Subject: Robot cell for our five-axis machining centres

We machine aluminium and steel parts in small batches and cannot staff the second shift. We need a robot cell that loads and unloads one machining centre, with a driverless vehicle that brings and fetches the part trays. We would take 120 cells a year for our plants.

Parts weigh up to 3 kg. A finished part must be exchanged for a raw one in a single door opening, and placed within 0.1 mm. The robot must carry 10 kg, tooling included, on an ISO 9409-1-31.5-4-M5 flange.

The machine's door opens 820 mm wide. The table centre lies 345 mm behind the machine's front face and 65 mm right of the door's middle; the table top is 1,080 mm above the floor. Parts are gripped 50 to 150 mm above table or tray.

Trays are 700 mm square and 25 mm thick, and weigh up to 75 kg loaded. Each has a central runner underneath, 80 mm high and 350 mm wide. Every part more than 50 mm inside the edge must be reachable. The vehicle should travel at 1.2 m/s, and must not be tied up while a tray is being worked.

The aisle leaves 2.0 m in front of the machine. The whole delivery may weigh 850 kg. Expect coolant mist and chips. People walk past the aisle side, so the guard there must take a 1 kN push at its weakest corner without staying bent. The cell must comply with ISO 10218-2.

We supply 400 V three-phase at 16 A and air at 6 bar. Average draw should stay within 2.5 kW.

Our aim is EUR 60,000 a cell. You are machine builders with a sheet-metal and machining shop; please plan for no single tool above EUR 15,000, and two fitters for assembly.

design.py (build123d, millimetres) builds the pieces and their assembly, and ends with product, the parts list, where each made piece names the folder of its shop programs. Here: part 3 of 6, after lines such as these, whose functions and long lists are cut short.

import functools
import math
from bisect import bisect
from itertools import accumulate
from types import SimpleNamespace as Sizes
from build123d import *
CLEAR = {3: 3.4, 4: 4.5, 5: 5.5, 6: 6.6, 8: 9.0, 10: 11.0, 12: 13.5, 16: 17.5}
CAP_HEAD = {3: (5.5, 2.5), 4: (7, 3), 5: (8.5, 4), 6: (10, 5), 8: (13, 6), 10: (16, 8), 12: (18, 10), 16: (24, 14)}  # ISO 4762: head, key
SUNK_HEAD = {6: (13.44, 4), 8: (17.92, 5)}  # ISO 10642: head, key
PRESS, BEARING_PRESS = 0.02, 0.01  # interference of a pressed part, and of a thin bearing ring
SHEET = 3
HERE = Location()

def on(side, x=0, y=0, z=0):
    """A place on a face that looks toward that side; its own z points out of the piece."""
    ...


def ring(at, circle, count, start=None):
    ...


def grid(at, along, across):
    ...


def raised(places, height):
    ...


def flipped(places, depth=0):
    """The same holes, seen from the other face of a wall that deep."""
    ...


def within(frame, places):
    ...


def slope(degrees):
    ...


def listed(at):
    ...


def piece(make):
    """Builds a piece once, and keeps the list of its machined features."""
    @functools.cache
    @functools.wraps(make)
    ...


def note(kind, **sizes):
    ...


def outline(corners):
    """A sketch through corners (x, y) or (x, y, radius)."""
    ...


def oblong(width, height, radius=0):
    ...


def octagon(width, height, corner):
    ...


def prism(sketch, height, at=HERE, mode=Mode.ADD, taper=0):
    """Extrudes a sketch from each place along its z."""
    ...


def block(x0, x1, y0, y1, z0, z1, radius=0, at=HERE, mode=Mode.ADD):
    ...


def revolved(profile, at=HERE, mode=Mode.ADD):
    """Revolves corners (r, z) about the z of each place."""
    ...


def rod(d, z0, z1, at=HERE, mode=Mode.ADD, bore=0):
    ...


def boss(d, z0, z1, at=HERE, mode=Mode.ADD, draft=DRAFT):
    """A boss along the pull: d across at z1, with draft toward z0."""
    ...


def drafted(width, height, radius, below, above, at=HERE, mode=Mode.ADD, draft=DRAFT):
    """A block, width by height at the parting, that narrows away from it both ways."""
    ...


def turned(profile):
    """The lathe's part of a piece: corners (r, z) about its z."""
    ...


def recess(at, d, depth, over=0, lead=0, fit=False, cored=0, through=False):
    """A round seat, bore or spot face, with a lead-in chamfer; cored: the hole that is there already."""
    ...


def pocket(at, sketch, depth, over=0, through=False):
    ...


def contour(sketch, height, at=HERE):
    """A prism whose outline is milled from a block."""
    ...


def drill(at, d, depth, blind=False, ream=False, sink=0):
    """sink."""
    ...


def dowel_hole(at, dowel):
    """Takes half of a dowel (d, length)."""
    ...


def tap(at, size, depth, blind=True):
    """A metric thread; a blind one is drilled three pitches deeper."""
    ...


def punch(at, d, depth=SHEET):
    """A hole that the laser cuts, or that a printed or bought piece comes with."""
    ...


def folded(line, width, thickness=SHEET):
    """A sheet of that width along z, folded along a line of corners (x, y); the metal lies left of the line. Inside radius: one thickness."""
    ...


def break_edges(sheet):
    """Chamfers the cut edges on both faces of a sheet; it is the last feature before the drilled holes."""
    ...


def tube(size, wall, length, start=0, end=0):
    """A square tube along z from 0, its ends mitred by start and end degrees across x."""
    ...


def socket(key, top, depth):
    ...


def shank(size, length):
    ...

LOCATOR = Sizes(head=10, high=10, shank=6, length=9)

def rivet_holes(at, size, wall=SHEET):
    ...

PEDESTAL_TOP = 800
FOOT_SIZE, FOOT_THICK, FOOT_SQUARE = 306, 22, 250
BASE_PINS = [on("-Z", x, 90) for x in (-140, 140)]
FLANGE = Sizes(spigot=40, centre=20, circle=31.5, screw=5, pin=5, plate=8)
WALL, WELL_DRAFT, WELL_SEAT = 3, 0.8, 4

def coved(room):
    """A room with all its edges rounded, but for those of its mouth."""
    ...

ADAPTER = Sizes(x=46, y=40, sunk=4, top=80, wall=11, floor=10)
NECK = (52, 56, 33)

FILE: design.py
GRIPPER = Sizes(length=96, width=54, height=60, screws=(36, 38), seat=30, web=4, end=44, jaw=30, stroke=10, top=62, finger_screws=(15, 27))
GRIPPER_SEATS = [on("+Z", z=ADAPTER.top), on("+X", ADAPTER.x, 0, 40) * Rot(0, 0, 90)]
FINGER_WIDTH, FINGER_FOOT, FINGER_LENGTH = 20, 8, 70
FINGER_DOWEL, FINGER_DOWELS, CENTRING = (3, 8), (21, 34), (8, 5)  # a centring sleeve: outside, length
VALVE_PLATE_SCREWS = [on("+Y", 5.5 - ADAPTER.x, ADAPTER.y, z) for z in (22, 56)]
VALVE_AT, VALVE_BLOCK, VALVE_SCREWS, VALVE_PLATE = on("-Y", -92, ADAPTER.y, 60), (84, 36, 40), 68, 4


def centring(at):
    """Two of a gripper's four screws, across a diagonal, pass through centring sleeves."""
    return grid(at, *GRIPPER.screws)[::3]

@piece
def make_gripper_adapter():
    a = ADAPTER
    with BuildPart() as adapter:
        contour(Pos(0, (a.top - a.sunk) / 2) * oblong(2 * a.x, a.top + a.sunk, 3), 2 * a.y, on("-Y", y=a.y))
        window = oblong(2 * (a.x - a.wall), a.top - a.floor - a.wall - 1, 6.5)
        for side, y in (("-Y", -a.y), ("+Y", a.y)):
            pocket(on(side, 0, y, (a.floor + a.top - a.wall - 1) / 2), window, a.y, through=True)
        recess(on("-Z", z=-a.sunk), FLANGE.spigot, a.sunk, lead=0.5, fit=True)
        drill(ring(on("-Z"), FLANGE.circle, 4), CLEAR[FLANGE.screw], a.floor)
        drill(on("-Z", FLANGE.circle / 2), FLANGE.pin, a.floor, ream=True)
        recess(GRIPPER_SEATS[0], 42, a.wall + 1, through=True)
        for seat in GRIPPER_SEATS:
            recess(centring(seat), CENTRING[0], CENTRING[1] / 2 + 0.2, fit=True)
            tap(grid(seat, *GRIPPER.screws), 5, a.wall + 1, blind=False)
        tap(VALVE_PLATE_SCREWS, 4, 9)
    return adapter.part


@piece
def make_gripper_neck():
    with BuildPart() as neck:
        contour(oblong(*NECK[:2], 7), NECK[2])
        recess(centring(on("+Z", z=NECK[2])) + flipped(centring(HERE)), CENTRING[0], CENTRING[1] / 2 + 0.2, fit=True)
        drill(grid(on("+Z", z=NECK[2]), *GRIPPER.screws), CLEAR[5], NECK[2])
    return neck.part


@piece
def make_gripper_body():
    g = GRIPPER
    with BuildPart() as case:
        prism(outline(octagon(g.length, g.width, 5)), g.height)
        for way in (-1, 1):  # T-slots
            x0, x1 = sorted((way * g.web, way * g.end))
            block(x0, x1, -7, 7, 44, g.height, mode=Mode.SUBTRACT)
            block(x0, x1, -11, 11, 44, 52, mode=Mode.SUBTRACT)
            block(-g.length / 2, g.length / 2, way * g.width / 2 - 2, way * g.width / 2 + 2, 14, 18, mode=Mode.SUBTRACT)  # slot for a position switch
        block(-g.end, g.end, -7, 7, 36, 44, mode=Mode.SUBTRACT)
        screws = grid(Pos(0, 0, g.height), *g.screws)
        punch(screws, CLEAR[5], g.height)
        punch(screws, 9.5, g.height - g.seat)
        punch(flipped(centring(HERE)), CENTRING[0], CENTRING[1] / 2 + 0.2)
    return case.part


JAW_IN = GRIPPER.web + GRIPPER.stroke / 2
JAW_OUT = JAW_IN + GRIPPER.jaw


@piece
def make_gripper_jaw():
    with BuildPart() as jaw:
        block(JAW_IN, JAW_OUT, -6.95, 6.95, 44.05, GRIPPER.top)
        block(JAW_IN, JAW_OUT, -10.95, 10.95, 44.05, 51.95)
        block(-14, JAW_OUT, 0.5, 6.95, 36.05, 43.9)  # rack
        block(JAW_IN, JAW_OUT, 0.5, 6.95, 43, 45)
        tap([Pos(x, 0, GRIPPER.top) for x in GRIPPER.finger_screws], 4, 9)
        punch([Pos(x, 0, GRIPPER.top) for x in FINGER_DOWELS], FINGER_DOWEL[0], FINGER_DOWEL[1] / 2 + 1)
    return jaw.part


@piece
def make_finger():
    back = JAW_OUT + 12
    with BuildPart() as finger:
        side = outline([(JAW_IN, 0), (back, 0, 2), (back, FINGER_LENGTH - 20, 10), (JAW_OUT + 5, FINGER_LENGTH), (JAW_OUT, FINGER_LENGTH), (JAW_OUT, FINGER_FOOT, 8.2), (JAW_IN, FINGER_FOOT)])
        contour(side, FINGER_WIDTH, on("-Y", y=FINGER_WIDTH / 2))
        drill([on("-Z", x) for x in GRIPPER.finger_screws], CLEAR[4], FINGER_FOOT)
        dowel_hole([on("-Z", x) for x in FINGER_DOWELS], FINGER_DOWEL)
    return finger.part


@piece
def make_valve_plate():
    flat = on("-Y", y=ADAPTER.y + VALVE_PLATE).inverse()
    with BuildPart() as plate:
        prism(outline([(-33, 10, 4), (-33, 80, 4), (-138, 80, 6), (-138, 10, 20), (-112, -22, 10), (-86, -22, 8), (-66, 10)]), VALVE_PLATE)
        punch([flat * p for p in flipped(VALVE_PLATE_SCREWS)], CLEAR[4], VALVE_PLATE)
        tap(within(flat, grid(VALVE_AT, VALVE_SCREWS, 0)), 4, VALVE_PLATE, blind=False)
    return plate.part


@piece
def make_valve_block():
    x, y, high = VALVE_BLOCK[0] / 2, VALVE_BLOCK[1] / 2, VALVE_BLOCK[2]
    with BuildPart() as valves:
        block(-x, x, -y, y, 0, 16, 2)
        for middle in (-9, 9):
            block(14 - x, x - 14, middle - 7.5, middle + 7.5, 16, high, 2)
        punch(grid(Pos(0, 0, 16), VALVE_SCREWS, 0), CLEAR[4], 16)
    return valves.part


# ================================================================ THE PEDESTAL

FLOOR_PLATE, PAD_THICK, BOTTOM_Z, BOTTOM_PLATE, TOP_PLATE = 15, 15, 100, 12, 25
POST_X, POST_Y, POST, POST_WALL, WAIST = 216, 346, 80, 10, (40, 335)
WALL_Z, WALL_TOP = BOTTOM_Z + BOTTOM_PLATE, PEDESTAL_TOP - TOP_PLATE
CORNERS = {(1, 1): 45, (-1, 1): 135, (-1, -1): 225, (1, -1): 315}
POSTS = {c: Pos(c[0] * POST_X, c[1] * POST_Y, 0) * Rot(0, 0, angle) for c, angle in CORNERS.items()}  # x points outward
LEGS = [Pos(c[0] * 182, c[1] * 340, FLOOR_PLATE) * Rot(0, 0, angle) for c, angle in CORNERS.items()]
ANCHORS = [Pos(sx * x, sy * y, FLOOR_PLATE) for sx, sy in CORNERS for x, y in ((190, 425), (276, 312))]  # clear of the pads' welds, and open to a drill from above
RAIL_Z, DOCK_Z, TIE_SCREWS, AIR_UNIT_Z = (280, 725), 400, 72, 513
POST_HOLES = sorted([z + way * TIE_SCREWS / 2 for z in (*RAIL_Z, DOCK_Z) for way in (-1, 1)] + [AIR_UNIT_Z, 150])
DOCK_DOWEL, DOCK_DOWELS = (8, 20), grid(HERE, 40, TIE_SCREWS)[::3]
DOOR_HOLES, CABLE_WAY, THIN_WAY = (170, 445, 690), 20, 10
SERVICE_PANEL, SERVICE_PANEL_Z, SERVICE_PANEL_SCREWS = (76, 56, 3), 372, (48, 44)
AIR_Z, VALVE_Z, SERVICE_Z = AIR_UNIT_Z - 20, AIR_UNIT_Z + 20, SERVICE_PANEL_Z + 10  # where leads pass the right front post
FLOOR_WAY, FLOOR_LEADS = (Pos(80, 240, WALL_Z), 50), {"scanner": ((93, 240), 5), "machine": ((72, 230), 8), "interlock": ((72, 250), 8)}  # place, diameter
ENTRY_AT, ENTRY_FRAME, ENTRY_WAY, ENTRY_SCREWS = Pos(0, -245, 0), (160, 84, 17), (124, 56), (142, 60)  # under the hood
ENTRY_LEADS = {"motor": ((-50, -235), 16), "data": ((33, -235), 8), "air": ((-18, -262), 6), "tool": ((0, -235), 5), "hood earth": ((50, -262), 4), "arm earth": ((-48, -268), 4)}
EDGE_SEAL, SKIN_GAP = 2, 1.5  # walls and doors end short of the plates, and their seals are squeezed by a quarter
SKIN_Z, SKIN_HEIGHT = WALL_Z + SKIN_GAP, WALL_TOP - WALL_Z - 2 * SKIN_GAP
HOOD = Sizes(half=105, rear=-184, knee=968, top=1017, lip=960, cant=43, foot=36)
HOOD_SCREWS = [on("-Z", x, 18 - WAIST[1], WALL_TOP) for x in (-70, 70)]
HOOD_LOCK = on("-Y", 58, -WAIST[1] - SHEET, 830)
PANEL = Sizes(x=-120, half=220, flange=30, gap=12)  # a channel, screwed to two lugs on the bottom plate and two on the top plate
PANEL_LUG, PANEL_LUG_Y, PANEL_LUG_HOLE = (50, 46, 8), 185, 30
PANEL_LUGS = [on("+X", PANEL.x - PANEL_LUG[2], y, z) * Rot(0, 0, turn) for z, turn in ((WALL_Z, 0), (WALL_TOP, 180)) for y in (-PANEL_LUG_Y, PANEL_LUG_Y)]
PANEL_SCREWS = [p * Pos(0, PANEL_LUG_HOLE, PANEL_LUG[2] + SHEET) for p in PANEL_LUGS]
STRIP_POST, STRIP_Z, STRIP_THICK = on("+Z", -135, -392, FLOOR_PLATE), 66, 4


def post_face(corner, z, out=0, along=0):
    """On a corner post's outer face; y is up."""
    return POSTS[corner] * on("+X", POST / 2 + out, along, z)


def post_point(corner, out, along):
    return tuple((POSTS[corner] * Pos(out, along, 0)).position)[:2]


def four_times(quarter):
    """An outline from its corners in the first quadrant, anticlockwise."""
    half = quarter + [(-x, y, *r) for x, y, *r in quarter[::-1]]
    return half + [(-x, -y, *r) for x, y, *r in half]


DOOR_X = post_point((1, 1), -POST / 2 - 1, -POST / 2)[0]
PEDESTAL_PLAN = four_times([(DOOR_X + 4, 287, 8), (POST_X + 62, POST_Y, 6), (POST_X, POST_Y + 62, 6), (WAIST[0], WAIST[1] + SHEET, 10)])
DOOR_SCREWS = {side: [POSTS[side, sy] * on("-Y" if side * sy > 0 else "+Y", 0, -side * sy * (POST / 2 + SHEET), z) for sy in (-1, 1) for z in DOOR_HOLES] for side in (1, -1)}  # the left door's; the right one swings
MAIN_SWITCH, SWITCH_SHAFT, SWITCH_SOCKET = (-20, 650), 6, (12, 10)  # it stands on the mounting panel; its square shaft ends in the handle's socket (wide, deep), which the door takes along
DOOR_UNITS = {"Switch handle": (on("+X", DOOR_X + SHEET, *MAIN_SWITCH), 48, 30), "Stop button": (on("+X", DOOR_X + SHEET, 20, 735), 84, 16), "Filter fan": (on("+X", DOOR_X + SHEET, 90, 290), 150, 118)}  # place, screws, opening
HANDLE = (34, 62, 34)
# The right door hangs on the hidden side of its front post, and is shut by a quarter-turn latch behind its rear post
HINGE = Sizes(out=7, off=10, half=30, knuckle=10, pin=6, leaf=3, fixed=15, moving=-21, screws=38, opens=140)  # the axis, along and off the post's face; the leaves' screws, from the axis
HINGES = [POSTS[1, -1] * Pos(HINGE.out, POST / 2 + HINGE.off, z) for z in (235, 620)]
HINGE_SCREWS, HINGE_STUDS = (grid(on("+Y", x, y - HINGE.off), 0, HINGE.screws) for x, y in ((HINGE.fixed, 0), (HINGE.moving, 0)))
LATCH_AT, LATCH = on("+X", DOOR_X + SHEET, 258, 445), Sizes(neck=22, long=18, spindle=14, square=8, cam=(18, 4), reach=46.6)
OUTLET_FILTER = (on("+X", DOOR_X + SHEET, 0, 650), 150, 118)  # on the left door
PANEL_UNITS = {"Drive controller": (on("+X", PANEL.x + SHEET, 0, 320), (412, 240)), "Equipment rail": (on("+X", PANEL.x + SHEET, 0, 560), (400, 0)), "Buffer module": (on("+X", PANEL.x + SHEET, -120, 680), (110, 0)),
               "Main switch": (on("+X", PANEL.x + SHEET, *MAIN_SWITCH), (54, 0))}
RAIL_UNITS = {"Circuit breakers": (-148, 90, 85, 70), "Power supply": (-72, 60, 125, 120), "Safety controller": (15, 90, 96, 110), "Field bus module": (125, 110, 100, 68), "Earth terminal": (187, 12, 76, 45)}  # along, wide, high, deep
WING = math.degrees(math.atan2(post_point((1, 1), POST / 2, POST / 2 + 1)[1] - WAIST[1], post_point((1, 1), POST / 2, POST / 2 + 1)[0] - WAIST[0]))
EARTH_Z, EARTH_SCREW = 560, on("+Z", 0, 240, WALL_Z)
EARTH_STUDS = {"Right door": on("-X", DOOR_X + SHEET, -200, 680), "Left door": on("+X", -DOOR_X - SHEET, 255, EARTH_Z), "Front wall": on("+Y", 0, -WAIST[1] - SHEET, EARTH_Z),
               "Rear wall": on("-Y", 0, WAIST[1] + SHEET, EARTH_Z), "Mounting panel": on("+X", PANEL.x, 200, 660), "Cable hood": on("+Y", 50, -WAIST[1] - SHEET, 880)}  # flush heads
GLAND_AT = Pos(WAIST[0], -WAIST[1], 0) * Rot(0, 0, -WING) * on("-Y", 42, -SHEET, 185)
NETWORK_GLAND = GLAND_AT * Pos(45, -35, 0)
WING_LINE = [post_point((1, -1), POST / 2, POST / 2 - 2), post_point((1, -1), POST / 2, -POST / 2 - 1), (WAIST[0], -WAIST[1])]
DOOR_LINE = [post_point((1, 1), POST / 2 - 6, -POST / 2), post_point((1, 1), -POST / 2 - 1, -POST / 2)]
SKIN_LINES = {"Wall": WING_LINE + [(-x, y) for x, y in WING_LINE[::-1]], "Door": DOOR_LINE + [(x, -y) for x, y in DOOR_LINE[::-1]]}
SKIN_LINES["Hinged door"] = SKIN_LINES["Door"][:-1] + [post_point((1, -1), HINGE.out - 2, POST / 2)]


@piece
def make_floor_plate():
    with BuildPart() as plate:
        prism(outline(four_times([(205, 120, 60), (314, 318, 20), (200, 462, 20), (30, 362, 60)])), FLOOR_PLATE)
        prism(oblong(220, 420, 50), FLOOR_PLATE, mode=Mode.SUBTRACT)
        punch(ANCHORS, CLEAR[16] + 1, FLOOR_PLATE)
        break_edges(plate)
        tap(STRIP_POST, 6, FLOOR_PLATE, blind=False)
    return plate.part


@piece
def make_leg_pad():
    with BuildPart() as disc:
        rod(116, 0, PAD_THICK, bore=20)
    return disc.part


@piece
def make_pedestal_leg():
    with BuildPart() as leg:
        tube(POST, POST_WALL, BOTTOM_Z - FLOOR_PLATE - PAD_THICK)
    return leg.part


@piece
def make_bottom_plate():
    with BuildPart() as plate:
        prism(outline(PEDESTAL_PLAN), BOTTOM_PLATE, Pos(0, 0, BOTTOM_Z))
        punch([p * Pos(0, 0, WALL_Z) for p in POSTS.values()], 14, BOTTOM_PLATE)  # vents
        punch(*FLOOR_WAY, BOTTOM_PLATE)  # cables to the machine and the rear scanner
        break_edges(plate)
        tap(EARTH_SCREW, 6, BOTTOM_PLATE, blind=False)
    return plate.part


@piece
def make_corner_post():
    with BuildPart() as post:
        tube(POST, POST_WALL, WALL_TOP - WALL_Z)
        tap([on("+X", POST / 2, 0, z - WALL_Z) for z in POST_HOLES], 8, POST_WALL, blind=False)
        drill(within(on("+X", POST / 2, 0, DOCK_Z - WALL_Z), DOCK_DOWELS), DOCK_DOWEL[0], POST_WALL, ream=True)
        tap(grid(on("+X", POST / 2, 0, SERVICE_PANEL_Z - WALL_Z), *SERVICE_PANEL_SCREWS), 4, POST_WALL, blind=False)
        for z, d in ((RAIL_Z[1], CABLE_WAY), (AIR_Z, THIN_WAY), (VALVE_Z, THIN_WAY), (SERVICE_Z, THIN_WAY)):
            drill(on("+X", POST / 2, 0, z - WALL_Z), d, POST)
        tap([on(side, 0, way * POST / 2, z - WALL_Z) for side, way in (("+Y", 1), ("-Y", -1)) for z in DOOR_HOLES], 6, POST_WALL, blind=False)
        tap([Pos(0, 0, -WALL_Z) * POSTS[1, -1].inverse() * at * p for at in HINGES for p in HINGE_SCREWS], 6, POST_WALL, blind=False)
    return post.part


@piece
def make_top_plate():
    with BuildPart() as plate:
        prism(outline(PEDESTAL_PLAN), -TOP_PLATE)
        prism(oblong(*ENTRY_WAY, 8), -TOP_PLATE, ENTRY_AT, Mode.SUBTRACT)
        break_edges(plate)
        tap(grid(ENTRY_AT, *ENTRY_SCREWS), 5, 10)
        tap(grid(HERE, FOOT_SQUARE, FOOT_SQUARE), 16, TOP_PLATE, blind=False)
        drill([Pos(p.position) for p in BASE_PINS], LOCATOR.shank, TOP_PLATE, ream=True)
        drill([Pos(p.position.X, p.position.Y, 0) for p in HOOD_SCREWS], CLEAR[5], TOP_PLATE)
    return plate.part


@piece
def make_pedestal_wall(front):
    down = Pos(0, 0, -SKIN_Z)
    with BuildPart() as wall:
        folded(SKIN_LINES["Wall"], SKIN_HEIGHT)
        punch([down * post_face((sx, -1), z, SHEET) for sx in (-1, 1) for z in POST_HOLES], CLEAR[8] + 1)
        punch(within(down * post_face((-1 if front else 1, -1), DOCK_Z, SHEET), DOCK_DOWELS), DOCK_DOWEL[0] + 1)
        if front:
            punch(down * GLAND_AT, 32.5)
            punch(down * NETWORK_GLAND, 16.5)
            punch(down * post_face((-1, -1), RAIL_Z[1], SHEET), CABLE_WAY)
            punch([down * post_face((1, -1), z, SHEET) for z in (AIR_Z, VALVE_Z, SERVICE_Z)], THIN_WAY)
            punch(grid(down * post_face((1, -1), SERVICE_PANEL_Z, SHEET), *SERVICE_PANEL_SCREWS), CLEAR[4] + 1)
        break_edges(wall)
        drill(flipped([down * EARTH_STUDS["Front wall"]]), 6, SHEET)
    return wall.part


@piece
def make_pedestal_door(right):
    """The right door carries the switch's handle, stop button and fan, and nothing at 400 V; the left one, the outlet filter."""
    down = Pos(0, 0, -SKIN_Z)
    with BuildPart() as door:
        folded(SKIN_LINES["Hinged door" if right else "Door"], SKIN_HEIGHT)
        if right:
            punch(down * LATCH_AT, LATCH.neck + 0.5)
        else:
            punch(within(down, DOOR_SCREWS[1]), CLEAR[6] + 1)
        units = DOOR_UNITS.values() if right else [OUTLET_FILTER]
        for at, _, opening in units:
            punch(down * at, opening)
        break_edges(door)
        for at, screws, _ in units:
            rivet_holes(grid(down * at, screws, 0), 4)
        if right:
            drill([down * at * p for at in HINGES for p in raised(HINGE_STUDS, SHEET)], 6, SHEET)
        drill(flipped([down * (EARTH_STUDS["Right door"] if right else Rot(0, 0, 180) * EARTH_STUDS["Left door"])]), 6, SHEET)
    return door.part


@piece
def make_hinge_leaf(fixed):
    """About the pin, with x along the post's face. The moving leaf's nose meets the fixed one's stop when the door is open."""
    h, r = HINGE, HINGE.knuckle / 2
    middle = h.half / 2
    with BuildPart() as leaf:
        if fixed:
            block(2, h.fixed + 8, -h.off, h.leaf - h.off, -h.half, h.half)
            for z0, z1 in ((-h.half, -middle), (middle, h.half)):
                rod(h.knuckle, z0, z1)
                block(2, r, -h.off, 0, z0, z1)
            rod(h.pin, -middle, middle)
            block(r + 0.5, 12, -h.off, 0, -12, 12)
            punch(raised(HINGE_SCREWS, h.leaf), CLEAR[6], h.leaf)
        else:
            block(h.moving - 9, -r - 0.5, SHEET - h.off, SHEET + h.leaf - h.off, -h.half, h.half)
            block(-r - 2, -2, SHEET - h.off, -2, 0.1 - middle, middle - 0.1)
            rod(h.knuckle, 0.1 - middle, middle - 0.1)
            block(0, 12, 0, 4, -12, 12, at=Rot(0, 0, h.opens))
            rod(h.pin + 0.1, -middle, middle, mode=Mode.SUBTRACT)
            punch(raised(HINGE_STUDS, SHEET + h.leaf), CLEAR[6], h.leaf)
    return leaf.part


@piece
def make_latch_housing():
    """The spindle's nose turns through a quarter in it."""
    with BuildPart() as housing:
        revolved([(LATCH.spindle / 2 + 0.05, -LATCH.long), (LATCH.neck / 2, -LATCH.long), (LATCH.neck / 2, 0), (14, 0), (14, 5, 2), (LATCH.spindle / 2 + 0.05, 5)])
        with BuildPart(mode=Mode.SUBTRACT):
            rod(LATCH.neck - 2, 0.9, 4.1)
            block(-2, 12, -2, 12, 0, 5, mode=Mode.INTERSECT)
    return housing.part


@piece
def make_latch_spindle():
    """With the square for a cabinet key."""
    with BuildPart() as spindle:
        rod(LATCH.spindle, -LATCH.long - 0.1, 4.5)
        block(0, 9.5, -2, 2, 1, 4)
        prism(oblong(LATCH.square, LATCH.square), -LATCH.cam[1] + 0.2, Pos(0, 0, -LATCH.long - 0.1))
        prism(oblong(LATCH.square, LATCH.square), -4, Pos(0, 0, 4.5), Mode.SUBTRACT)
        tap(on("-Z", z=0.1 - LATCH.long - LATCH.cam[1]), 5, 10)
    return spindle.part


@piece
def make_latch_cam():
    wide, thick = LATCH.cam
    with BuildPart() as cam:
        with BuildSketch():
            SlotCenterPoint(((LATCH.reach - wide / 2) / 2, 0), (0, 0), wide)
            Rectangle(LATCH.square + 0.1, LATCH.square + 0.1, mode=Mode.SUBTRACT)
        extrude(amount=-thick)
    return cam.part


@piece
def make_main_switch():
    at, holes = PANEL_UNITS["Main switch"]
    with BuildPart() as switch:
        add(make_cased_unit(38, 62, 60, *holes, 5))
        prism(oblong(SWITCH_SHAFT, SWITCH_SHAFT), DOOR_X + SHEET - at.position.X - DOOR_UNITS["Switch handle"][2] + SWITCH_SOCKET[1] - 1)
    return switch.part


@piece
def make_switch_handle():
    _, holes, opening = DOOR_UNITS["Switch handle"]
    with BuildPart() as handle:
        add(make_cased_unit(*HANDLE, holes, 0, 4, opening - 1))
        prism(oblong(SWITCH_SOCKET[0], SWITCH_SHAFT + 0.4), SWITCH_SOCKET[1], Pos(0, 0, 1 - opening), Mode.SUBTRACT)
    return handle.part


@piece
def make_cable_clip():
    """Three thin leads pass along y."""
    with BuildPart() as clip:
        block(-13, 13, -10, 10, 0, 2, 2)
        block(-10, 10, -5, 5, 2, 9)
        block(-8, 8, -5, 5, 2, 7, mode=Mode.SUBTRACT)
    return clip.part


@piece
def make_edge_seal(kind):
    with BuildPart() as seal:
        folded(SKIN_LINES[kind], EDGE_SEAL)
    return seal.part


@piece
def make_entry_frame():
    """Split, so that it closes round leads that have their plugs on."""
    with BuildPart() as frame:
        prism(oblong(*ENTRY_FRAME[:2], 8), ENTRY_FRAME[2], ENTRY_AT)
        punch(grid(ENTRY_AT * Pos(0, 0, ENTRY_FRAME[2]), *ENTRY_SCREWS), CLEAR[5], ENTRY_FRAME[2])
        for at, d in ENTRY_LEADS.values():
            punch(Pos(*at, ENTRY_FRAME[2]), d, ENTRY_FRAME[2])
    return frame.part


@piece
def make_floor_grommet():
    at, d = FLOOR_WAY
    with BuildPart() as grommet:
        revolved([(0, -BOTTOM_PLATE), (d / 2 + 0.1, -BOTTOM_PLATE), (d / 2 + 0.1, 0), (d / 2 + 4, 0), (d / 2 + 4, 3, 1), (0, 3)])
        for (x, y), lead_d in FLOOR_LEADS.values():
            punch(Pos(x - at.position.X, y - at.position.Y, 3), lead_d, BOTTOM_PLATE + 3)
    return grommet.part


@piece
def make_cable_hood():
    """Folded about z, which lies along the pedestal's x."""
    h, front, floor = HOOD, -WAIST[1], PEDESTAL_TOP + SHEET
    flat = on("+X", -h.half).inverse()
    with BuildPart() as cover:
        folded([(front + h.foot, floor), (front, floor), (front, h.knee), (front + h.cant, h.top), (h.rear, h.top), (h.rear, h.lip)], 2 * h.half)
        punch(flat * HOOD_LOCK, 14)
        break_edges(cover)
        rivet_holes(within(flat, raised(HOOD_SCREWS, -TOP_PLATE)), 5)
        drill(flipped([flat * EARTH_STUDS["Cable hood"]]), 6, SHEET)
    return cover.part


@piece
def make_hood_cheek():
    h, front = HOOD, -WAIST[1] - SHEET
    with BuildPart() as cheek:
        prism(outline([(front, PEDESTAL_TOP), (h.rear + SHEET, PEDESTAL_TOP), (h.rear + SHEET, h.top + SHEET, 6), (front + h.cant + 1.5, h.top + SHEET, 6), (front, h.knee + 1, 6)]), SHEET)
    return cheek.part


PANEL_AT = Pos(0, 0, WALL_Z + PANEL.gap)
PANEL_NUTS = [p for at, screws in PANEL_UNITS.values() for p in grid(at, *screws)]


@piece
def make_panel_lug():
    wide, high, thick = PANEL_LUG
    with BuildPart() as lug:
        prism(outline([(-wide / 2, 0), (wide / 2, 0), (wide / 2, high, 8), (-wide / 2, high, 8)]), thick)
        tap(Pos(0, PANEL_LUG_HOLE, thick), 8, thick, blind=False)
    return lug.part


@piece
def make_mounting_panel():
    flat, back, y = PANEL_AT.inverse(), PANEL.x - PANEL.flange, PANEL.half - SHEET
    with BuildPart() as panel:
        folded([(back, y), (PANEL.x, y), (PANEL.x, -y), (back, -y)], WALL_TOP - WALL_Z - 2 * PANEL.gap)
        punch(within(flat, PANEL_SCREWS), CLEAR[8] + 2)
        rivet_holes(within(flat, PANEL_NUTS), 5)
        drill(flipped([flat * EARTH_STUDS["Mounting panel"]]), 6, SHEET)
    return panel.part


@piece
def make_cased_unit(width, height, deep, along, across, screw, behind=0):
    """A bought unit in a case, with a mounting flange of 4 mm; behind: the neck that passes its panel."""
    with BuildPart() as unit:
        block(-width / 2, width / 2, -height / 2, height / 2, 0, deep, min(width, height) / 12)
        chamfer(unit.edges().group_by(Axis.Z)[-1], 2)
        block(-along / 2 - 1.6 * screw, along / 2 + 1.6 * screw, -max(across / 2 + 8, 12), max(across / 2 + 8, 12), 0, 4, 3)
        punch(grid(Pos(0, 0, 4), along, across), CLEAR[screw], 4)
        if behind:
            rod(behind, -min(behind, 50), 0)
    return unit.part


@piece
def make_equipment_rail():
    """EN 60715 top-hat rail, 35 x 7.5."""
    with BuildPart() as rail:
        prism(outline([(-13.5, 0), (13.5, 0), (13.5, 6.5), (17.5, 6.5), (17.5, 7.5), (12.5, 7.5), (12.5, 1), (-12.5, 1), (-12.5, 7.5), (-17.5, 7.5), (-17.5, 6.5), (-13.5, 6.5)]), 420, on("+X", -210))
        punch(grid(Pos(0, 0, 1), *PANEL_UNITS["Equipment rail"][1]), CLEAR[5], 1)
    return rail.part


@piece
def make_rail_unit(width, height, deep):
    with BuildPart() as unit:
        block(-width / 2, width / 2, -height / 2, height / 2, 3, deep * 0.7)
        block(-width / 2, width / 2, 18 - height / 2, height / 2 - 18, deep * 0.7, deep)
        block(-width, width, -14, 14, 0, 7.5, mode=Mode.SUBTRACT)
        block(-width, width, -17.5, 17.5, 6.5, 7.5, mode=Mode.SUBTRACT)
    return unit.part


@piece
def make_knob(d, high, neck, deep, bore=0):
    """A bought head on a neck that is pressed or pushed into its hole: gland, plug, mushroom."""
    with BuildPart() as knob:
        revolved([(bore / 2, -deep), (neck / 2, -deep), (neck / 2, 0), (d / 2, 0), (d / 2, high, min(high, d - bore) / 5), (bore / 2, high)])
    return knob.part


@piece
def make_floor_anchor():
    """M16 with a low flanged head; it ends at the floor, the shank in the concrete left off"""
    with BuildPart() as anchor:
        revolved([(0, -FLOOR_PLATE), (8, -FLOOR_PLATE), (8, 0), (16, 0), (16, 3), (12, 7), (0, 7)])
        socket(10, 7, 6)
    return anchor.part


@piece
def make_air_unit():
    """From its M8 screw; the valve's knob, which takes a padlock, is on top, and the filter drains below."""
    with BuildPart() as unit:
        block(-31, 31, -32, 62, 0, 48, 4)
        rod(26, 0, 16, on("+Y", 0, 62, 26))
        punch(Pos(0, 0, 48), 16, 40)
        punch(Pos(0, 0, 8), CLEAR[8], 8)
    return unit.part


@piece
def make_service_panel():
    wide, high, thick = SERVICE_PANEL
    with BuildPart() as panel:
        block(-wide / 2, wide / 2, -high / 2, high / 2, 0, thick, 3)
        block(2, 28, -13, 13, thick, thick + 5, 2)  # blanked second socket
        punch(grid(Pos(0, 0, thick), *SERVICE_PANEL_SCREWS), CLEAR[4], thick)
    return panel.part


@piece
def make_service_flap():
    with BuildPart() as flap:
        block(-32, -2, -15, 15, SERVICE_PANEL[2], SERVICE_PANEL[2] + 12, 3)
    return flap.part


# ================================================================ GUARD, DOCK AND STAND

PROFILE, PROFILE_WALL, STAND_WALL, TIE_PLATE = 50, 3, 4, (76, 98, 8)  # the guard is of steel: 1 kN at its free top corner bends it 30 mm, at half its yield stress
GUARD_LEFT, GUARD_RIGHT, GUARD_UPRIGHT, GUARD_Y, GUARD_FOOT, GUARD_TOP = -1365, 585, -190, -745, 40, 2105  # centre lines
GUARD_FRONT, BRACKET = GUARD_Y - PROFILE / 2, 8
INFILL_ROWS, INFILL_COLUMNS = (645, 1010, 1375, 1740), (-970, -580, 195)
GUARD_SHEET = Sizes(thick=6, edge=3, low=180, washer=(6.4, 18, 1.6))  # fills all the bays; it ends that far inside the tubes' outer edges, and that high above the floor
SWITCH_Z, SWITCH_SCREWS = 1235, 180
SCANNER_Z, SCANNER_SCREWS, SCANNER_AXIS = 92, (50, 130), 100
GUARD_ROOF = GUARD_TOP + PROFILE / 2
LAMP_X, RADIO_X, EYES_X, SENSOR_X = -1428, -1100, (-1040, 275), -1255
LAMP_BRACKET_SCREWS = [on("+Z", x, GUARD_Y, GUARD_ROOF + BRACKET) for x in (-1325, -1285)]
RADIO_BRACKET_SCREWS = grid(on("+Z", RADIO_X, GUARD_Y, GUARD_ROOF + BRACKET), 50, 0)
RADIO_AT, RADIO_SCREWS = on("+Z", RADIO_X, GUARD_Y + 135, GUARD_ROOF + BRACKET) * Rot(0, 0, 90), 84
SENSOR_AT, SENSOR_SCREWS, SENSOR_PIVOT = on("+Z", SENSOR_X, GUARD_Y, RAIL_Z[1] + PROFILE / 2), 36, 118
SENSOR = Sizes(wide=64, low=-40, high=48, half=20, plugs=(-20, 0, 20), plug_z=30, plug=34, yaw=35, tilt=20)  # it is turned toward the dock and tilted down, so that both supports lie in its field
SENSOR_FORK, SENSOR_WAY = Pos(8, 32, 0) * Rot(0, 0, -SENSOR.yaw), SENSOR_X - 68
SENSOR_HEAD = SENSOR_AT * SENSOR_FORK * Pos(0, 0, SENSOR_PIVOT) * Rot(-SENSOR.tilt, 0, 0)  # it looks along y
GUARD_SCREWS = ([(x, z) for x in (GUARD_LEFT, GUARD_UPRIGHT, GUARD_RIGHT) for z in INFILL_ROWS] + [(x, RAIL_Z[0]) for x in (GUARD_LEFT, GUARD_UPRIGHT, GUARD_RIGHT)]
                + [(x, z) for x in INFILL_COLUMNS for z in (*RAIL_Z, GUARD_TOP)] + [(GUARD_UPRIGHT, GUARD_TOP), (GUARD_LEFT + 45, GUARD_TOP), (GUARD_RIGHT - 45, GUARD_TOP)])
SWITCH_HOLES = [(GUARD_UPRIGHT, SWITCH_Z + way * SWITCH_SCREWS / 2) for way in (-1, 1)]
HALF = PROFILE / 2
GUARD_TUBES = {  # place, length, mitres
    "Left guard post": (on("+Z", GUARD_LEFT, GUARD_Y, GUARD_FOOT), GUARD_TOP - GUARD_FOOT, 0, -45),
    "Right guard post": (on("+Z", GUARD_RIGHT, GUARD_Y, GUARD_FOOT), GUARD_TOP - GUARD_FOOT, 0, 45),
    "Top rail": (Location(Plane((GUARD_LEFT, GUARD_Y, GUARD_TOP), (0, 0, 1), (1, 0, 0))), GUARD_RIGHT - GUARD_LEFT, -45, 45),
    "Bottom rail": (on("+X", GUARD_LEFT + HALF, GUARD_Y, RAIL_Z[0]), GUARD_RIGHT - GUARD_LEFT - PROFILE, 0, 0),
    "Guard upright": (on("+Z", GUARD_UPRIGHT, GUARD_Y, RAIL_Z[0] + HALF), GUARD_TOP - RAIL_Z[0] - PROFILE, 0, 0),
    "Left middle rail": (on("+X", GUARD_LEFT + HALF, GUARD_Y, RAIL_Z[1]), GUARD_UPRIGHT - GUARD_LEFT - PROFILE, 0, 0),
    "Right middle rail": (on("+X", GUARD_UPRIGHT + HALF, GUARD_Y, RAIL_Z[1]), GUARD_RIGHT - GUARD_UPRIGHT - PROFILE, 0, 0)}
TIE_X, TIE_Y = post_point((1, 1), POST / 2 + SHEET + TIE_PLATE[2], 0)
STUB_LENGTH, STUB_WALL = 190, 6
SUPPORT = Sizes(near=-295, far=-1080, nose=70, high=70, wide=200, thick=6, pitch=180, first=-925, windows=4)
SUPPORT_Y, SUPPORT_Z = TIE_Y + HALF, DOCK_Z - HALF
STRIP = Sizes(left=-1173, right=-120, front=-555, rear=-470, lip=16, foot=(-1147, -510))  # its rear edge leaves the vehicle room to park
STAND_X, STAND_Y, STAND, STAND_FOOT, STAND_LOW, STAND_TOP = 1595, -470, 45, 460, 32, 1076
STAND_ARM, STAND_ARM_Z = (125, 40, 10), (1005, 1045)
HOLDER_AT = on("+Z", STAND_X - STAND / 2 - 95, STAND_Y, STAND_ARM_Z[1] + STAND_ARM[2])
FOOT_HEIGHT = 70
GUARD_WAYS = {  # holes for the leads inside
    "Left middle rail": [(on("+Y", -TIE_X, GUARD_Y + HALF, RAIL_Z[1]), CABLE_WAY), (on("+Z", SENSOR_WAY, GUARD_Y, RAIL_Z[1] + HALF), THIN_WAY)],
    "Guard upright": [(on("-X", GUARD_UPRIGHT - HALF, GUARD_Y, RAIL_Z[1]), CABLE_WAY), (on("-Y", GUARD_UPRIGHT, GUARD_FRONT, SWITCH_Z), THIN_WAY)],
    "Left guard post": [(on("+X", GUARD_LEFT + HALF, GUARD_Y, RAIL_Z[1]), CABLE_WAY), *((on("-X", GUARD_LEFT - HALF, GUARD_Y, z), THIN_WAY) for z in (SCANNER_Z + 90, GUARD_TOP - 45))],
    "Top rail": [(on("+Y", RADIO_X, GUARD_Y + HALF, GUARD_TOP), THIN_WAY)]}
HAND_HOLE, HAND_HOLE_OFF = 25, 130
HAND_HOLES = {  # a draw wire is caught near each corner that the leads turn, clear of the loaded joints
    "Left middle rail": [on("-Z", -TIE_X - HAND_HOLE_OFF, GUARD_Y, RAIL_Z[1] - HALF)],
    "Guard upright": [on("+Y", GUARD_UPRIGHT, GUARD_Y + HALF, SWITCH_Z)],
    "Left guard post": [on("+Y", GUARD_LEFT, GUARD_Y + HALF, z) for z in (SCANNER_Z + 90, RAIL_Z[1] - HAND_HOLE_OFF, GUARD_TOP - 35)]}
GUARD_NUTS = {6: [on("-Y", x, GUARD_FRONT, z) for x, z in GUARD_SCREWS + SWITCH_HOLES] + raised(LAMP_BRACKET_SCREWS + RADIO_BRACKET_SCREWS, -BRACKET) + grid(SENSOR_AT, SENSOR_SCREWS, 0),
              8: [on("+Z", x, GUARD_Y, GUARD_ROOF) for x in EYES_X]}
SCANNER_HOLES = [on("+X", GUARD_LEFT + HALF, GUARD_Y, SCANNER_Z + z) for z in SCANNER_SCREWS]


def on_tube(name, places):
    """Those places that lie on a guard tube."""
    at, length, *_ = GUARD_TUBES[name]
    return [p for p in places for q in [(at.inverse() * p).position] if 0 < q.Z < length and max(abs(q.X), abs(q.Y)) < HALF + 0.01]


@piece
def make_guard_tube(name):
    at, length, start, end = GUARD_TUBES[name]
    own = at.inverse()
    with BuildPart() as rail:
        tube(PROFILE, PROFILE_WALL, length, start, end)
        for size, places in GUARD_NUTS.items():
            if on_tube(name, places):
                rivet_holes(within(own, on_tube(name, places)), size, PROFILE_WALL)
        for way, d in GUARD_WAYS.get(name, ()):
            drill(own * way, d, PROFILE_WALL)
        if name in HAND_HOLES:
            drill(within(own, HAND_HOLES[name]), HAND_HOLE, PROFILE_WALL)
        if name == "Left guard post":  # the screws' heads pass one wall and clamp the other
            drill(within(own, SCANNER_HOLES), CAP_HEAD[6][0] + 1, PROFILE_WALL)
            drill(within(own, flipped(SCANNER_HOLES, PROFILE)), CLEAR[6], PROFILE_WALL)
    return rail.part


@piece
def make_guard_sheet():
    """Clear, so that whoever resets the cell sees into it; y is up. Its wide holes let it grow when warm, and it is cut out round the switch."""
    s, out = GUARD_SHEET, HALF - GUARD_SHEET.edge
    with BuildPart() as sheet:
        block(GUARD_LEFT - out, GUARD_RIGHT + out, s.low, GUARD_TOP + out, 0, s.thick, 10)
        block(GUARD_UPRIGHT - 30, GUARD_UPRIGHT + 30, SWITCH_Z - 102, SWITCH_Z + 102, 0, s.thick, 4, mode=Mode.SUBTRACT)
        punch([Pos(x, z, s.thick) for x, z in GUARD_SCREWS], CLEAR[8], s.thick)
    return sheet.part


@piece
def make_guard_tie():
    with BuildPart() as tie:
        tube(PROFILE, PROFILE_WALL, -GUARD_Y - HALF - TIE_Y, 0, 45)
    return tie.part


@piece
def make_tie_plate():
    with BuildPart() as plate:
        prism(oblong(*TIE_PLATE[:2], 6), TIE_PLATE[2])
        punch(grid(Pos(0, 0, TIE_PLATE[2]), 0, TIE_SCREWS), CLEAR[8] + 0.5, TIE_PLATE[2])
        punch(Pos(0, 0, TIE_PLATE[2]), CABLE_WAY, TIE_PLATE[2])
    return plate.part


@piece
def make_dock_plate():
    top = Pos(0, 0, TIE_PLATE[2])
    with BuildPart() as plate:
        prism(oblong(*TIE_PLATE[:2], 6), TIE_PLATE[2])
        punch(grid(top, 0, TIE_SCREWS), CLEAR[8], TIE_PLATE[2])
        drill(within(top, DOCK_DOWELS), DOCK_DOWEL[0], TIE_PLATE[2], ream=True)
    return plate.part


@piece
def make_dock_stub():
    with BuildPart() as stub:
        tube(PROFILE, STUB_WALL, STUB_LENGTH, 45, 0)
    return stub.part


@piece
def make_tray_support(side):
    """side 1: the far one. Folded about z, which runs from the nose toward the pedestal."""
    s, y = SUPPORT, side * SUPPORT_Y
    flat, past = on("+X", s.far - s.nose).inverse(), 2 * s.thick + 1
    line = [(y, SUPPORT_Z + s.high - s.thick / 2), (y, SUPPORT_Z), (y - side * s.wide, SUPPORT_Z)]
    window = lambda long, high, lean: outline([(-long / 2 + lean, -high / 2, 4), (long / 2 + lean, -high / 2, 4), (long / 2 - lean, high / 2, 4), (-long / 2 - lean, high / 2, 4)])
    middles = [s.first + k * s.pitch for k in range(s.windows)]
    with BuildPart() as support:
        folded(line[::side], s.near - s.far + s.nose, s.thick)
        prism(outline([(s.far, y + side * past), (s.far, y - side * past), (s.far - s.nose, y - side * 110), (s.far - s.nose - 1, y + side * past)]), 100, flat * Pos(0, 0, SUPPORT_Z - past), Mode.SUBTRACT)
        prism(window(84, 26, 12), 2 * past, [flat * on("-Y", x, y + past, SUPPORT_Z + 38) for x in middles], Mode.SUBTRACT)
        prism(window(120, 90, -20 * side), -s.thick, [flat * Pos(x, y - side * 115, SUPPORT_Z) for x in middles], Mode.SUBTRACT)
        punch(flat * Pos(s.first - 130, y - side * 125, SUPPORT_Z), 70, s.thick)
        break_edges(support)
    return support.part


@piece
def make_dock_strip():
    s, flat = STRIP, on("+X", STRIP.left).inverse()
    post = STRIP_POST.position
    with BuildPart() as strip:
        folded([(s.front, STRIP_Z - s.lip), (s.front, STRIP_Z), (post.Y + 12, STRIP_Z)], s.right - s.left, STRIP_THICK)
        prism(outline([(s.left - 1, s.rear), (post.X - 60, s.rear), (post.X - 12, post.Y + 13), (s.left - 1, post.Y + 13)]), 9, flat * Pos(0, 0, STRIP_Z - 1), Mode.SUBTRACT)
        punch(flat * Pos(post.X, post.Y, STRIP_Z + STRIP_THICK), CLEAR[6], STRIP_THICK)
        break_edges(strip)
        rivet_holes(flat * Pos(*s.foot, STRIP_Z + STRIP_THICK), 10, STRIP_THICK)
    return strip.part


@piece
def make_spacer(length, screw=6):
    bore, outside = CLEAR[screw] / 2, screw + 2
    with BuildPart() as post:
        turned([(bore, 0), (outside, 0), (outside, length), (bore, length)])
    return post.part


@piece
def make_levelling_foot():
    with BuildPart() as foot:
        revolved([(0, 0), (21, 0), (21, 5), (8, 14), (8, 20), (5, 20), (5, FOOT_HEIGHT), (0, FOOT_HEIGHT)])
    return foot.part


@piece
def make_tube_plug(size, wall, rim, thread=0):
    """Pressed into a tube's end along z."""
    inside = size / 2 - wall + PRESS
    with BuildPart() as plug:
        block(-size / 2, size / 2, -size / 2, size / 2, -rim, 0, wall)
        block(-inside, inside, -inside, inside, 0, 22 if thread else 12, 1)
        if thread:
            tap(on("-Z", z=-rim), thread, rim + 22, blind=False)
    return plug.part


@piece
def make_eye_bolt():
    """DIN 580 eye, M8, with a long shank."""
    with BuildPart() as eye:
        revolved([*shank(8, 18), (10, 0), (10, 5), (5, 8), (0, 8)])
        with Locations(on("-Y", z=19)):
            Torus(14, 4)
    return eye.part


@piece
def make_lamp_bracket():
    with BuildPart() as bracket:
        prism(outline([(LAMP_X - 36, -36, 30), (LAMP_X + 36, -36), (LAMP_X + 60, -24), (-1270, -24, 5), (-1270, 24, 5), (LAMP_X + 60, 24), (LAMP_X + 36, 36), (LAMP_X - 36, 36, 30)]), BRACKET)
        punch([Pos(p.position.X, 0, BRACKET) for p in LAMP_BRACKET_SCREWS], CLEAR[6], BRACKET)
        punch(Pos(LAMP_X, 0, BRACKET), 16, BRACKET)
        drill(grid(Pos(LAMP_X, 0, BRACKET), 0, 46), CLEAR[4], BRACKET)
    return bracket.part


@piece
def make_signal_column():
    with BuildPart() as lamp:
        revolved([(0, -30), (6, -30), (6, 0), (34, 0), (34, 318, 4), (0, 320)])
        for z in (70, 150, 230):
            rod(70, z, z + 1, mode=Mode.SUBTRACT, bore=67)
        tap(grid(on("-Z"), 0, 46), 4, 10)
    return lamp.part

@piece
def make_radio_bracket():
    with BuildPart() as bracket:
        block(-42, 42, -22, 192, 0, BRACKET, 6)
        punch(grid(Pos(0, 0, BRACKET), 50, 0), CLEAR[6], BRACKET)
        tap(grid(Pos(0, RADIO_AT.position.Y - GUARD_Y, BRACKET), 0, RADIO_SCREWS), 4, BRACKET, blind=False)
    return bracket.part


@piece
def make_sensor_fork():
    inner, outer, top = SENSOR.wide / 2, SENSOR.wide / 2 + 8, SENSOR_PIVOT + 14
    half = [(20, 0), (outer, 44, 20), (outer, top), (inner, top), (inner, 46, 14), (15, 10, 6)]
    with BuildPart() as fork:
        block(-32, 32, -22, 22, 0, 8, 5)
        prism(oblong(44, 36, 5), 8, SENSOR_FORK * Pos(0, -4, 0))
        prism(outline(half + [(-x, *rest) for x, *rest in half[::-1]]), 28, SENSOR_FORK * on("-Y", y=14))
        punch(grid(Pos(0, 0, 8), SENSOR_SCREWS, 0), CLEAR[6], 8)
        punch(SENSOR_FORK * on("+X", outer, 0, SENSOR_PIVOT), CLEAR[5], 2 * outer)
    return fork.part


@piece
def make_dock_sensor():
    s = SENSOR
    with BuildPart() as sensor:
        block(-s.wide / 2, s.wide / 2, s.low, s.high, 6 - s.half, s.half, 5, on("-Y"))
        rod(14, s.half, s.half + s.plug, [on("-Y", x, 0, s.plug_z) for x in s.plugs])  # M12 plugs
        tap([on("+X", s.wide / 2), on("-X", -s.wide / 2)], 5, 10)
    return sensor.part


@piece
def make_sensor_front():
    s = SENSOR
    with BuildPart() as front:
        block(-s.wide / 2, s.wide / 2, s.low, s.high, -s.half, 6 - s.half, 5, on("-Y"))
        rod(26, s.half - 1, s.half, [on("+Y", 0, 0, z) for z in (-16, 24)], Mode.SUBTRACT)  # windows of lens and light
    return front.part


@piece
def make_scanner_body():
    """From its mounting face, where z points out and y up."""
    axis = on("+Y", z=SCANNER_AXIS)
    with BuildPart() as scanner:
        revolved([(0, 0), (58, 0), (58, 9, 3), (46, 14), (52, 82), (58, 86), (58, 128), (0, 128)], axis)
        block(-40, 40, 90, 128, 0, SCANNER_AXIS, 4)
        block(-22, 22, 30, 145, 0, 16, 4)
        tap([on("-Z", y=y) for y in SCANNER_SCREWS], 6, 11)
    return scanner.part


@piece
def make_scanner_cap():
    with BuildPart() as cap:
        revolved([(0, 128), (58, 128), (58, 176, 6), (0, 180)], on("+Y", z=SCANNER_AXIS))
        block(-30, 30, 170, 192, SCANNER_AXIS - 42, SCANNER_AXIS - 8, 4)  # display
    return cap.part


SCANNER_OFFSET, REAR_SCANNER_Z = 75, 115


@piece
def make_scanner_bracket():
    with BuildPart() as bracket:
        prism(outline([(SCANNER_OFFSET + 24, 145, 6), (SCANNER_OFFSET + 24, 265, 20), (20, 335, 10), (-20, 335, 6), (-20, 226, 10), (SCANNER_OFFSET - 24, 185, 20), (SCANNER_OFFSET - 24, 145, 6)]), BRACKET)
        punch(grid(Pos(0, RAIL_Z[0], BRACKET), 0, TIE_SCREWS), CLEAR[8], BRACKET)
        punch([Pos(SCANNER_OFFSET, REAR_SCANNER_Z + y, BRACKET) for y in SCANNER_SCREWS], CLEAR[6], BRACKET)
    return bracket.part


@piece
def make_stand_tube(length, feet):
    with BuildPart() as bar:
        tube(STAND, STAND_WALL, length)
        if feet:
            rivet_holes([on("-Y", 0, -STAND / 2, z) for z in feet], 10, STAND_WALL)
    return bar.part


@piece
def make_stand_arm():
    with BuildPart() as arm:
        block(-STAND_ARM[0], 0, -STAND_ARM[1] / 2, STAND_ARM[1] / 2, 0, STAND_ARM[2])
        tap(grid(Pos(HOLDER_AT.position.X - STAND_X + STAND / 2 + 14, 0, STAND_ARM[2]), 26, 0), 6, STAND_ARM[2], blind=False)
    return arm.part


@piece
def make_pendant_holder():
    with BuildPart() as holder:
        block(-38, 38, -60, 60, -36, 46, 6)
        block(-31, 40, -21, 21, -40, 0, mode=Mode.SUBTRACT)
        block(-30, 34, -56, -25, -40, 40, 4, mode=Mode.SUBTRACT)
        block(-30, 34, 25, 56, -40, 40, 4, mode=Mode.SUBTRACT)
        block(-28, -18, -20, 20, 14, 46, mode=Mode.SUBTRACT)  # takes the pendant's hook
        punch(grid(Pos(14, 0, 46), 26, 0), CLEAR[6], 46)
        punch(grid(Pos(14, 0, 46), 26, 0), 12, 36)
    return holder.part


@piece
def make_pendant():
    """In the holder's coordinates."""
    with BuildPart() as pendant:
        prism(outline([(-110, -205, 40), (110, -205, 40), (125, 20, 60), (115, 100, 40), (-115, 100, 40), (-125, 20, 60)]), 42, on("-X", -38) * Rot(180, 0, 0) * Pos(0, 0, -42))
        chamfer(pendant.edges().group_by(Axis.X)[0], 6)
        block(-80, 80, -40, 130, -2, 1, 6, on("-X", -80), Mode.SUBTRACT)  # screen
        rod(34, 96, 124, Pos(-59, 70, 0))  # stop button
        block(-40, -18, -19, 19, 46, 54)
        block(-28, -18, -19, 19, 16, 54)
    return pendant.part


# ================================================================ THE VEHICLE

VEHICLE = Pos(-1160, 0, 0)  # midway between the tray supports
HULL = Sizes(length=1300, width=900, corner=120, height=263, rail=70, side=970, end=600, skirt=(30, 158))  # the scanners look out over the skirt, all round
CHASSIS_Z, CHASSIS, FRAME_Z, FRAME = 32, 8, 188, 8
CHASSIS_TOP, FRAME_TOP = CHASSIS_Z + CHASSIS, FRAME_Z + FRAME
SKIRT_LINE = [(105, 442), (525, 442), (642, 325), (642, -325), (525, -442), (105, -442)]
HATCH_AT, HATCH_LENGTH, HATCH_SCREWS = on("+Y", 0, SKIRT_LINE[0][1] + SHEET, sum(HULL.skirt) / 2), 250, (230, 80)  # a drive wheel comes out behind it
WEB_Y, WEB_LENGTH, WHEEL_D, WHEEL_WIDTH, DRIVE_CIRCLE, HUB_CIRCLE, HUB_OUT = 280, 660, 180, 50, 82, 42, 40
HALF_TURNS = [HERE, Rot(0, 0, 180)]
DRIVE_AT = on("+Y", 0, WEB_Y, WHEEL_D / 2)
CASTERS, CASTER_D, CASTER_TRAIL, CASTER_SCREWS = grid(Pos(0, 0, FRAME_Z), 940, 500), 125, 36, 70
CASTER_TRAVEL, CASTER_SPRING = 8, Sizes(outside=24, wire=3.5, free=58, seat=-50, fitted=47)  # 22 N/mm: the casters carry 245 N each, and the drive wheels the rest
LIFTS, LIFT_SCREWS, LIFT_STROKE, RAM_SCREWS = grid(Pos(0, 0, CHASSIS_TOP), 550, 0), 130, 60, 160
DECK, DECK_WELL, DECK_HOLES = (968, 752, 10), 300, 580
APRON, LID = (53, 4), 5  # the apron (high, thick) stays below the lids and rails when the deck is up
DECK_UNDER = HULL.height - DECK[2]
BATTERY_AT, BATTERY_SCREWS, VEHICLE_CONTROL_AT, VEHICLE_CONTROL_SCREWS = Pos(0, 0, CHASSIS_TOP), (324, 120), Pos(500, 0, CHASSIS_TOP) * Rot(0, 0, 90), (224, 0)
CONTACTS_AT, CONTACT_SCREWS = on("-Z", -500, 0, CHASSIS_Z) * Rot(0, 0, 90), (144, 0)
CORNER_SCANNER = Pos(542, 342, FRAME_Z) * Rot(0, 0, -45)
RAIL_FOOT = 16  # from a cover rail's inner wall to its screws
SIDE_RAIL_SCREWS = [Pos(x, HULL.width / 2 - HULL.rail - RAIL_FOOT, FRAME_TOP + SHEET) for x in (-420, 0, 420)]
END_RAIL_SCREWS = [Pos(HULL.length / 2 - HULL.rail - RAIL_FOOT, y, FRAME_TOP + SHEET) for y in (-160, 160)]
CAP_SCREWS, LIMITER = [(500, 350), (535, 318)], 8.5
LID_SCREWS = [Pos(525, y, HULL.height) for y in (-200, 200)]
SKIRT_STOP = Pos(583.5, 383.5, 100) * Rot(0, 0, 45) * on("+X", SHEET)
SKIRT_BUTTON, SKIRT_UNIT, SKIRT_UNIT_SIZES = on("+X", SKIRT_LINE[2][0] + SHEET, -215, 100), on("+X", SKIRT_LINE[2][0] + SHEET, 0, 100), (74, 50)  # at each end: a button, and sounder or isolator with its screws and opening
CORNER_LIGHT, LIGHT_WAY, LEAD_NOTCH, CAP_NOTCH, FRAME_WAY = (100, 16, 3), 8, (12, 12), (527, 343), Pos(538, 0, FRAME_TOP)  # the lights' leads run under the end lids


def twice(places):
    return [turn * p for turn in HALF_TURNS for p in listed(places)]


CAP_PLACES = twice([Pos(x, side * y, FRAME_TOP + WALL) for x, y in CAP_SCREWS for side in (1, -1)])


@piece
def make_chassis_plate():
    with BuildPart() as plate:
        prism(outline(four_times([(*p, SHEET + 1) for p in SKIRT_LINE[2:0:-1]])), -CHASSIS, Pos(0, 0, CHASSIS_TOP))
        punch([Pos(p.position.X, p.position.Y, CHASSIS_TOP) for p in CASTERS], 212, CHASSIS)
        block(-98, 98, WEB_Y + 20, HULL.width + 20, 0, FRAME_Z, 10, HALF_TURNS, Mode.SUBTRACT)
        punch(CONTACTS_AT, CABLE_WAY, CHASSIS)
        break_edges(plate)
        tap([p for lift in LIFTS for p in grid(lift, LIFT_SCREWS, LIFT_SCREWS)], 8, CHASSIS, blind=False)
        tap(grid(BATTERY_AT, *BATTERY_SCREWS) + grid(VEHICLE_CONTROL_AT, *VEHICLE_CONTROL_SCREWS) + flipped(grid(CONTACTS_AT, *CONTACT_SCREWS), CHASSIS), 6, CHASSIS, blind=False)
    return plate.part


@piece
def make_chassis_web():
    """About the drive's axis; y points down."""
    with BuildPart() as web:
        block(-WEB_LENGTH / 2, WEB_LENGTH / 2, WHEEL_D / 2 - FRAME_Z, WHEEL_D / 2 - CHASSIS_TOP, 0, CHASSIS)
        punch(Pos(0, 0, CHASSIS), 62.3, CHASSIS)
        punch(ring(Pos(0, 0, CHASSIS), DRIVE_CIRCLE, 4), CLEAR[8], CHASSIS)
        block(-60, 60, -60, 10, 0, CHASSIS, 20, grid(HERE, 420, 0), Mode.SUBTRACT)
    return web.part


@piece
def make_frame_plate():
    top = lambda places: [Pos(p.position.X, p.position.Y, FRAME_TOP) for p in places]
    with BuildPart() as plate:
        prism(outline(octagon(HULL.length - 12, HULL.width - 12, HULL.corner - 3)), FRAME, Pos(0, 0, FRAME_Z))
        prism(oblong(790, 2 * WEB_Y - 30, 30), FRAME, Pos(0, 0, FRAME_Z), Mode.SUBTRACT)
        punch(top([p for caster in CASTERS for p in grid(caster, CASTER_SCREWS, 0)]), CLEAR[8], FRAME)
        punch(top(twice(grid(CORNER_SCANNER, 50, 0))), CLEAR[5] + 0.5, FRAME)
        punch(top(grid(VEHICLE_CONTROL_AT, *VEHICLE_CONTROL_SCREWS)), 16, FRAME)  # for the driver
        punch(twice(FRAME_WAY), CABLE_WAY, FRAME)
        break_edges(plate)
        tap(top(twice(SIDE_RAIL_SCREWS + END_RAIL_SCREWS + LID_SCREWS) + CAP_PLACES), 6, FRAME, blind=False)
    return plate.part


@piece
def make_vehicle_skirt():
    down = Pos(0, 0, -HULL.skirt[0])
    with BuildPart() as skirt:
        folded(SKIRT_LINE, HULL.skirt[1] - HULL.skirt[0])
        punch([down * SKIRT_STOP, down * SKIRT_BUTTON], 22.5)
        punch(down * SKIRT_UNIT, SKIRT_UNIT_SIZES[1])
        break_edges(skirt)
        rivet_holes([down * p for p in twice(grid(HATCH_AT, *HATCH_SCREWS)) if p.position.X > 0], 5)
        rivet_holes(grid(down * SKIRT_UNIT, SKIRT_UNIT_SIZES[0], 0), 4)
    return skirt.part


@piece
def make_skirt_unit():
    holes, opening = SKIRT_UNIT_SIZES
    with BuildPart() as unit:
        revolved([(0, -45), (opening / 2 - 0.5, -45), (opening / 2 - 0.5, 0), (31, 0), (31, 10, 4), (0, 10)])
        prism(oblong(holes + 14, 16, 7), 4)
        punch(grid(Pos(0, 0, 4), holes, 0), CLEAR[4], 4)
    return unit.part


@piece
def make_wheel_hatch():
    with BuildPart() as hatch:
        prism(oblong(HATCH_LENGTH, HULL.skirt[1] - HULL.skirt[0], 4), SHEET)
        punch(grid(Pos(0, 0, SHEET), *HATCH_SCREWS), CLEAR[5] + 0.5)
        break_edges(hatch)
    return hatch.part


@piece
def make_cover_rail(length, screws):
    """An extrusion along z; x points outward from its inner wall, y up."""
    wide, high, cant = HULL.rail, HULL.height - FRAME_TOP, 16
    skin = [(-28, 0), (wide, 0), (wide, high - cant), (wide - 2 * cant, high), (0, high), (0, SHEET), (-28, SHEET)]
    room = [(SHEET, SHEET), (wide - SHEET, SHEET), (wide - SHEET, high - cant - 2), (wide - 2 * cant - 0.5, high - SHEET), (SHEET, high - SHEET)]
    note("profile", outline=skin, holes=[room], length=length)
    with BuildPart() as rail:
        prism(outline(skin), length)
        prism(outline(room), length, mode=Mode.SUBTRACT)
        drill([on("+Y", -RAIL_FOOT, SHEET, length / 2 + z) for z in screws], CLEAR[6], SHEET)
    return rail.part


@functools.cache
def corner_cap_skin(side, wall=0):
    x, y, x0, y0, c, high = HULL.length / 2, HULL.width / 2, HULL.side / 2 + 1, HULL.end / 2 + 1, HULL.corner, HULL.height - FRAME_TOP

    def plan(out, z):
        edge = wall + z * slope(1)
        out += edge
        corners = [(x0 + edge, y - out), (x - c - 0.4 * out, y - out), (x - out, y - c - 0.4 * out), (x - out, y0 + edge), (x - HULL.rail + 0.4 * edge - 8, y0 + edge), (x0 + edge, y - HULL.rail + 0.4 * edge)]
        return Pos(0, 0, z) * outline([(u, side * v) for u, v in corners])

    return loft([plan(0, 0), plan(0, high - 28 - wall / 2), plan(35 - 0.7 * wall, high - wall)], ruled=True, mode=Mode.PRIVATE)


def cap_cant(side):
    """The middle of the canted face across a cap's corner."""
    face = corner_cap_skin(side).faces().sort_by(lambda f: f.normal_at().dot(Vector(1, side, 1.7)))[-1]
    return Location(Plane(face.center(), (1, -side, 0), face.normal_at()))


def cap_notch(side):
    """In the foot of a cap's inner wall; y points through the wall."""
    return Location(Plane((CAP_NOTCH[0], side * CAP_NOTCH[1], 0), (1, -side, 0), (0, 0, 1)))


@functools.cache
def corner_cap_room(side):
    """With the ways for the corner light's lead."""
    top = cap_cant(side).position
    with BuildPart() as room:
        boss(LIGHT_WAY, 0, top.Z + 10, Pos(top.X, top.Y, 0), draft=1)
        add(corner_cap_skin(side), mode=Mode.INTERSECT)
        drafted(LEAD_NOTCH[0], 16, 2, 0, LEAD_NOTCH[1], cap_notch(side), draft=8)
        add(coved(corner_cap_skin(side, WALL)))
    return room.part


@piece
def make_corner_cap(side):
    with BuildPart() as cap:
        add(corner_cap_skin(side))
        add(corner_cap_room(side), mode=Mode.SUBTRACT)
        for u, v in CAP_SCREWS:
            block(-9, 14, -9, 9, 0, WALL, 1, Pos(u, side * v, 0) * Rot(0, 0, side * 45))
            punch(Pos(u, side * v, WALL), LIMITER + 0.4, WALL)
    return cap.part


@piece
def make_end_lid():
    x0, x1, y = HULL.side / 2 + 1, HULL.length / 2 - HULL.rail - 1, HULL.end / 2 - 1
    with BuildPart() as lid:
        prism(outline([(x0, -y - 78), (x1 - 9, -y), (x1, -y), (x1, y), (x1 - 9, y), (x0, y + 78)]), -LID, Pos(0, 0, HULL.height))
        break_edges(lid)
        drill(LID_SCREWS, CLEAR[6], LID, sink=SUNK_HEAD[6][0])
    return lid.part


@piece
def make_lift_deck():
    with BuildPart() as deck:
        prism(oblong(*DECK[:2], 8), DECK[2])
        punch(Pos(0, 0, DECK[2]), DECK_WELL, DECK[2])
        break_edges(deck)
        drill([p for lift in LIFTS for p in grid(Pos(lift.position.X, 0, DECK[2]), RAM_SCREWS, 0)], CLEAR[8], DECK[2], sink=SUNK_HEAD[8][0])
        tap(grid(Pos(0, 0, DECK[2]), 0, DECK_HOLES), 10, DECK[2], blind=False)  # for lifting eyes
        tap(ring(Pos(0, 0, DECK[2]), DECK_WELL + 36, 4), 6, DECK[2], blind=False)
    return deck.part


@piece
def make_deck_apron():
    x, y = DECK[0] / 2 - APRON[1], DECK[1] / 2 - APRON[1]
    with BuildPart() as apron:
        folded([(0.5, y), (x, y), (x, -y), (0.5, -y)], *APRON)
    return apron.part


@piece
def make_deck_ring():
    with BuildPart() as disc:
        rod(DECK_WELL + 58, -SHEET, 0, bore=160)
        punch(ring(HERE, DECK_WELL + 36, 4), CLEAR[6])
    return disc.part


@piece
def make_deck_cover():
    """The floor of the deck's well, on liquid gasket: it keeps coolant and chips off the battery."""
    with BuildPart() as disc:
        rod(DECK_WELL + 58, -SHEET, 0)
        punch(ring(HERE, DECK_WELL + 36, 4), CLEAR[6])
    return disc.part


@piece
def make_pad(length, width, thick):
    with BuildPart() as strip:
        prism(oblong(length, width, 3), thick)
    return strip.part


@piece
def make_wheel_drive():
    with BuildPart() as drive:
        revolved([(0, -175), (42, -175, 4), (42, -70), (48, -66), (48, 0), (31, 0), (31, CHASSIS), (25.05, CHASSIS), (25.05, -20), (28.05, -20), (28.05, -40), (0, -40)])
        tap(ring(HERE, DRIVE_CIRCLE, 4), 8, 14)
    return drive.part


@piece
def make_drive_output():
    with BuildPart() as output:
        revolved([(0, -39.9), (28, -39.9), (28, -20.1), (25, -20.1), (25, CHASSIS + 1), (30, CHASSIS + 1), (30, HUB_OUT), (10, HUB_OUT), (10, HUB_OUT + 4), (0, HUB_OUT + 4)])
        tap(ring(Pos(0, 0, HUB_OUT), HUB_CIRCLE, 4), 8, 16)
    return output.part
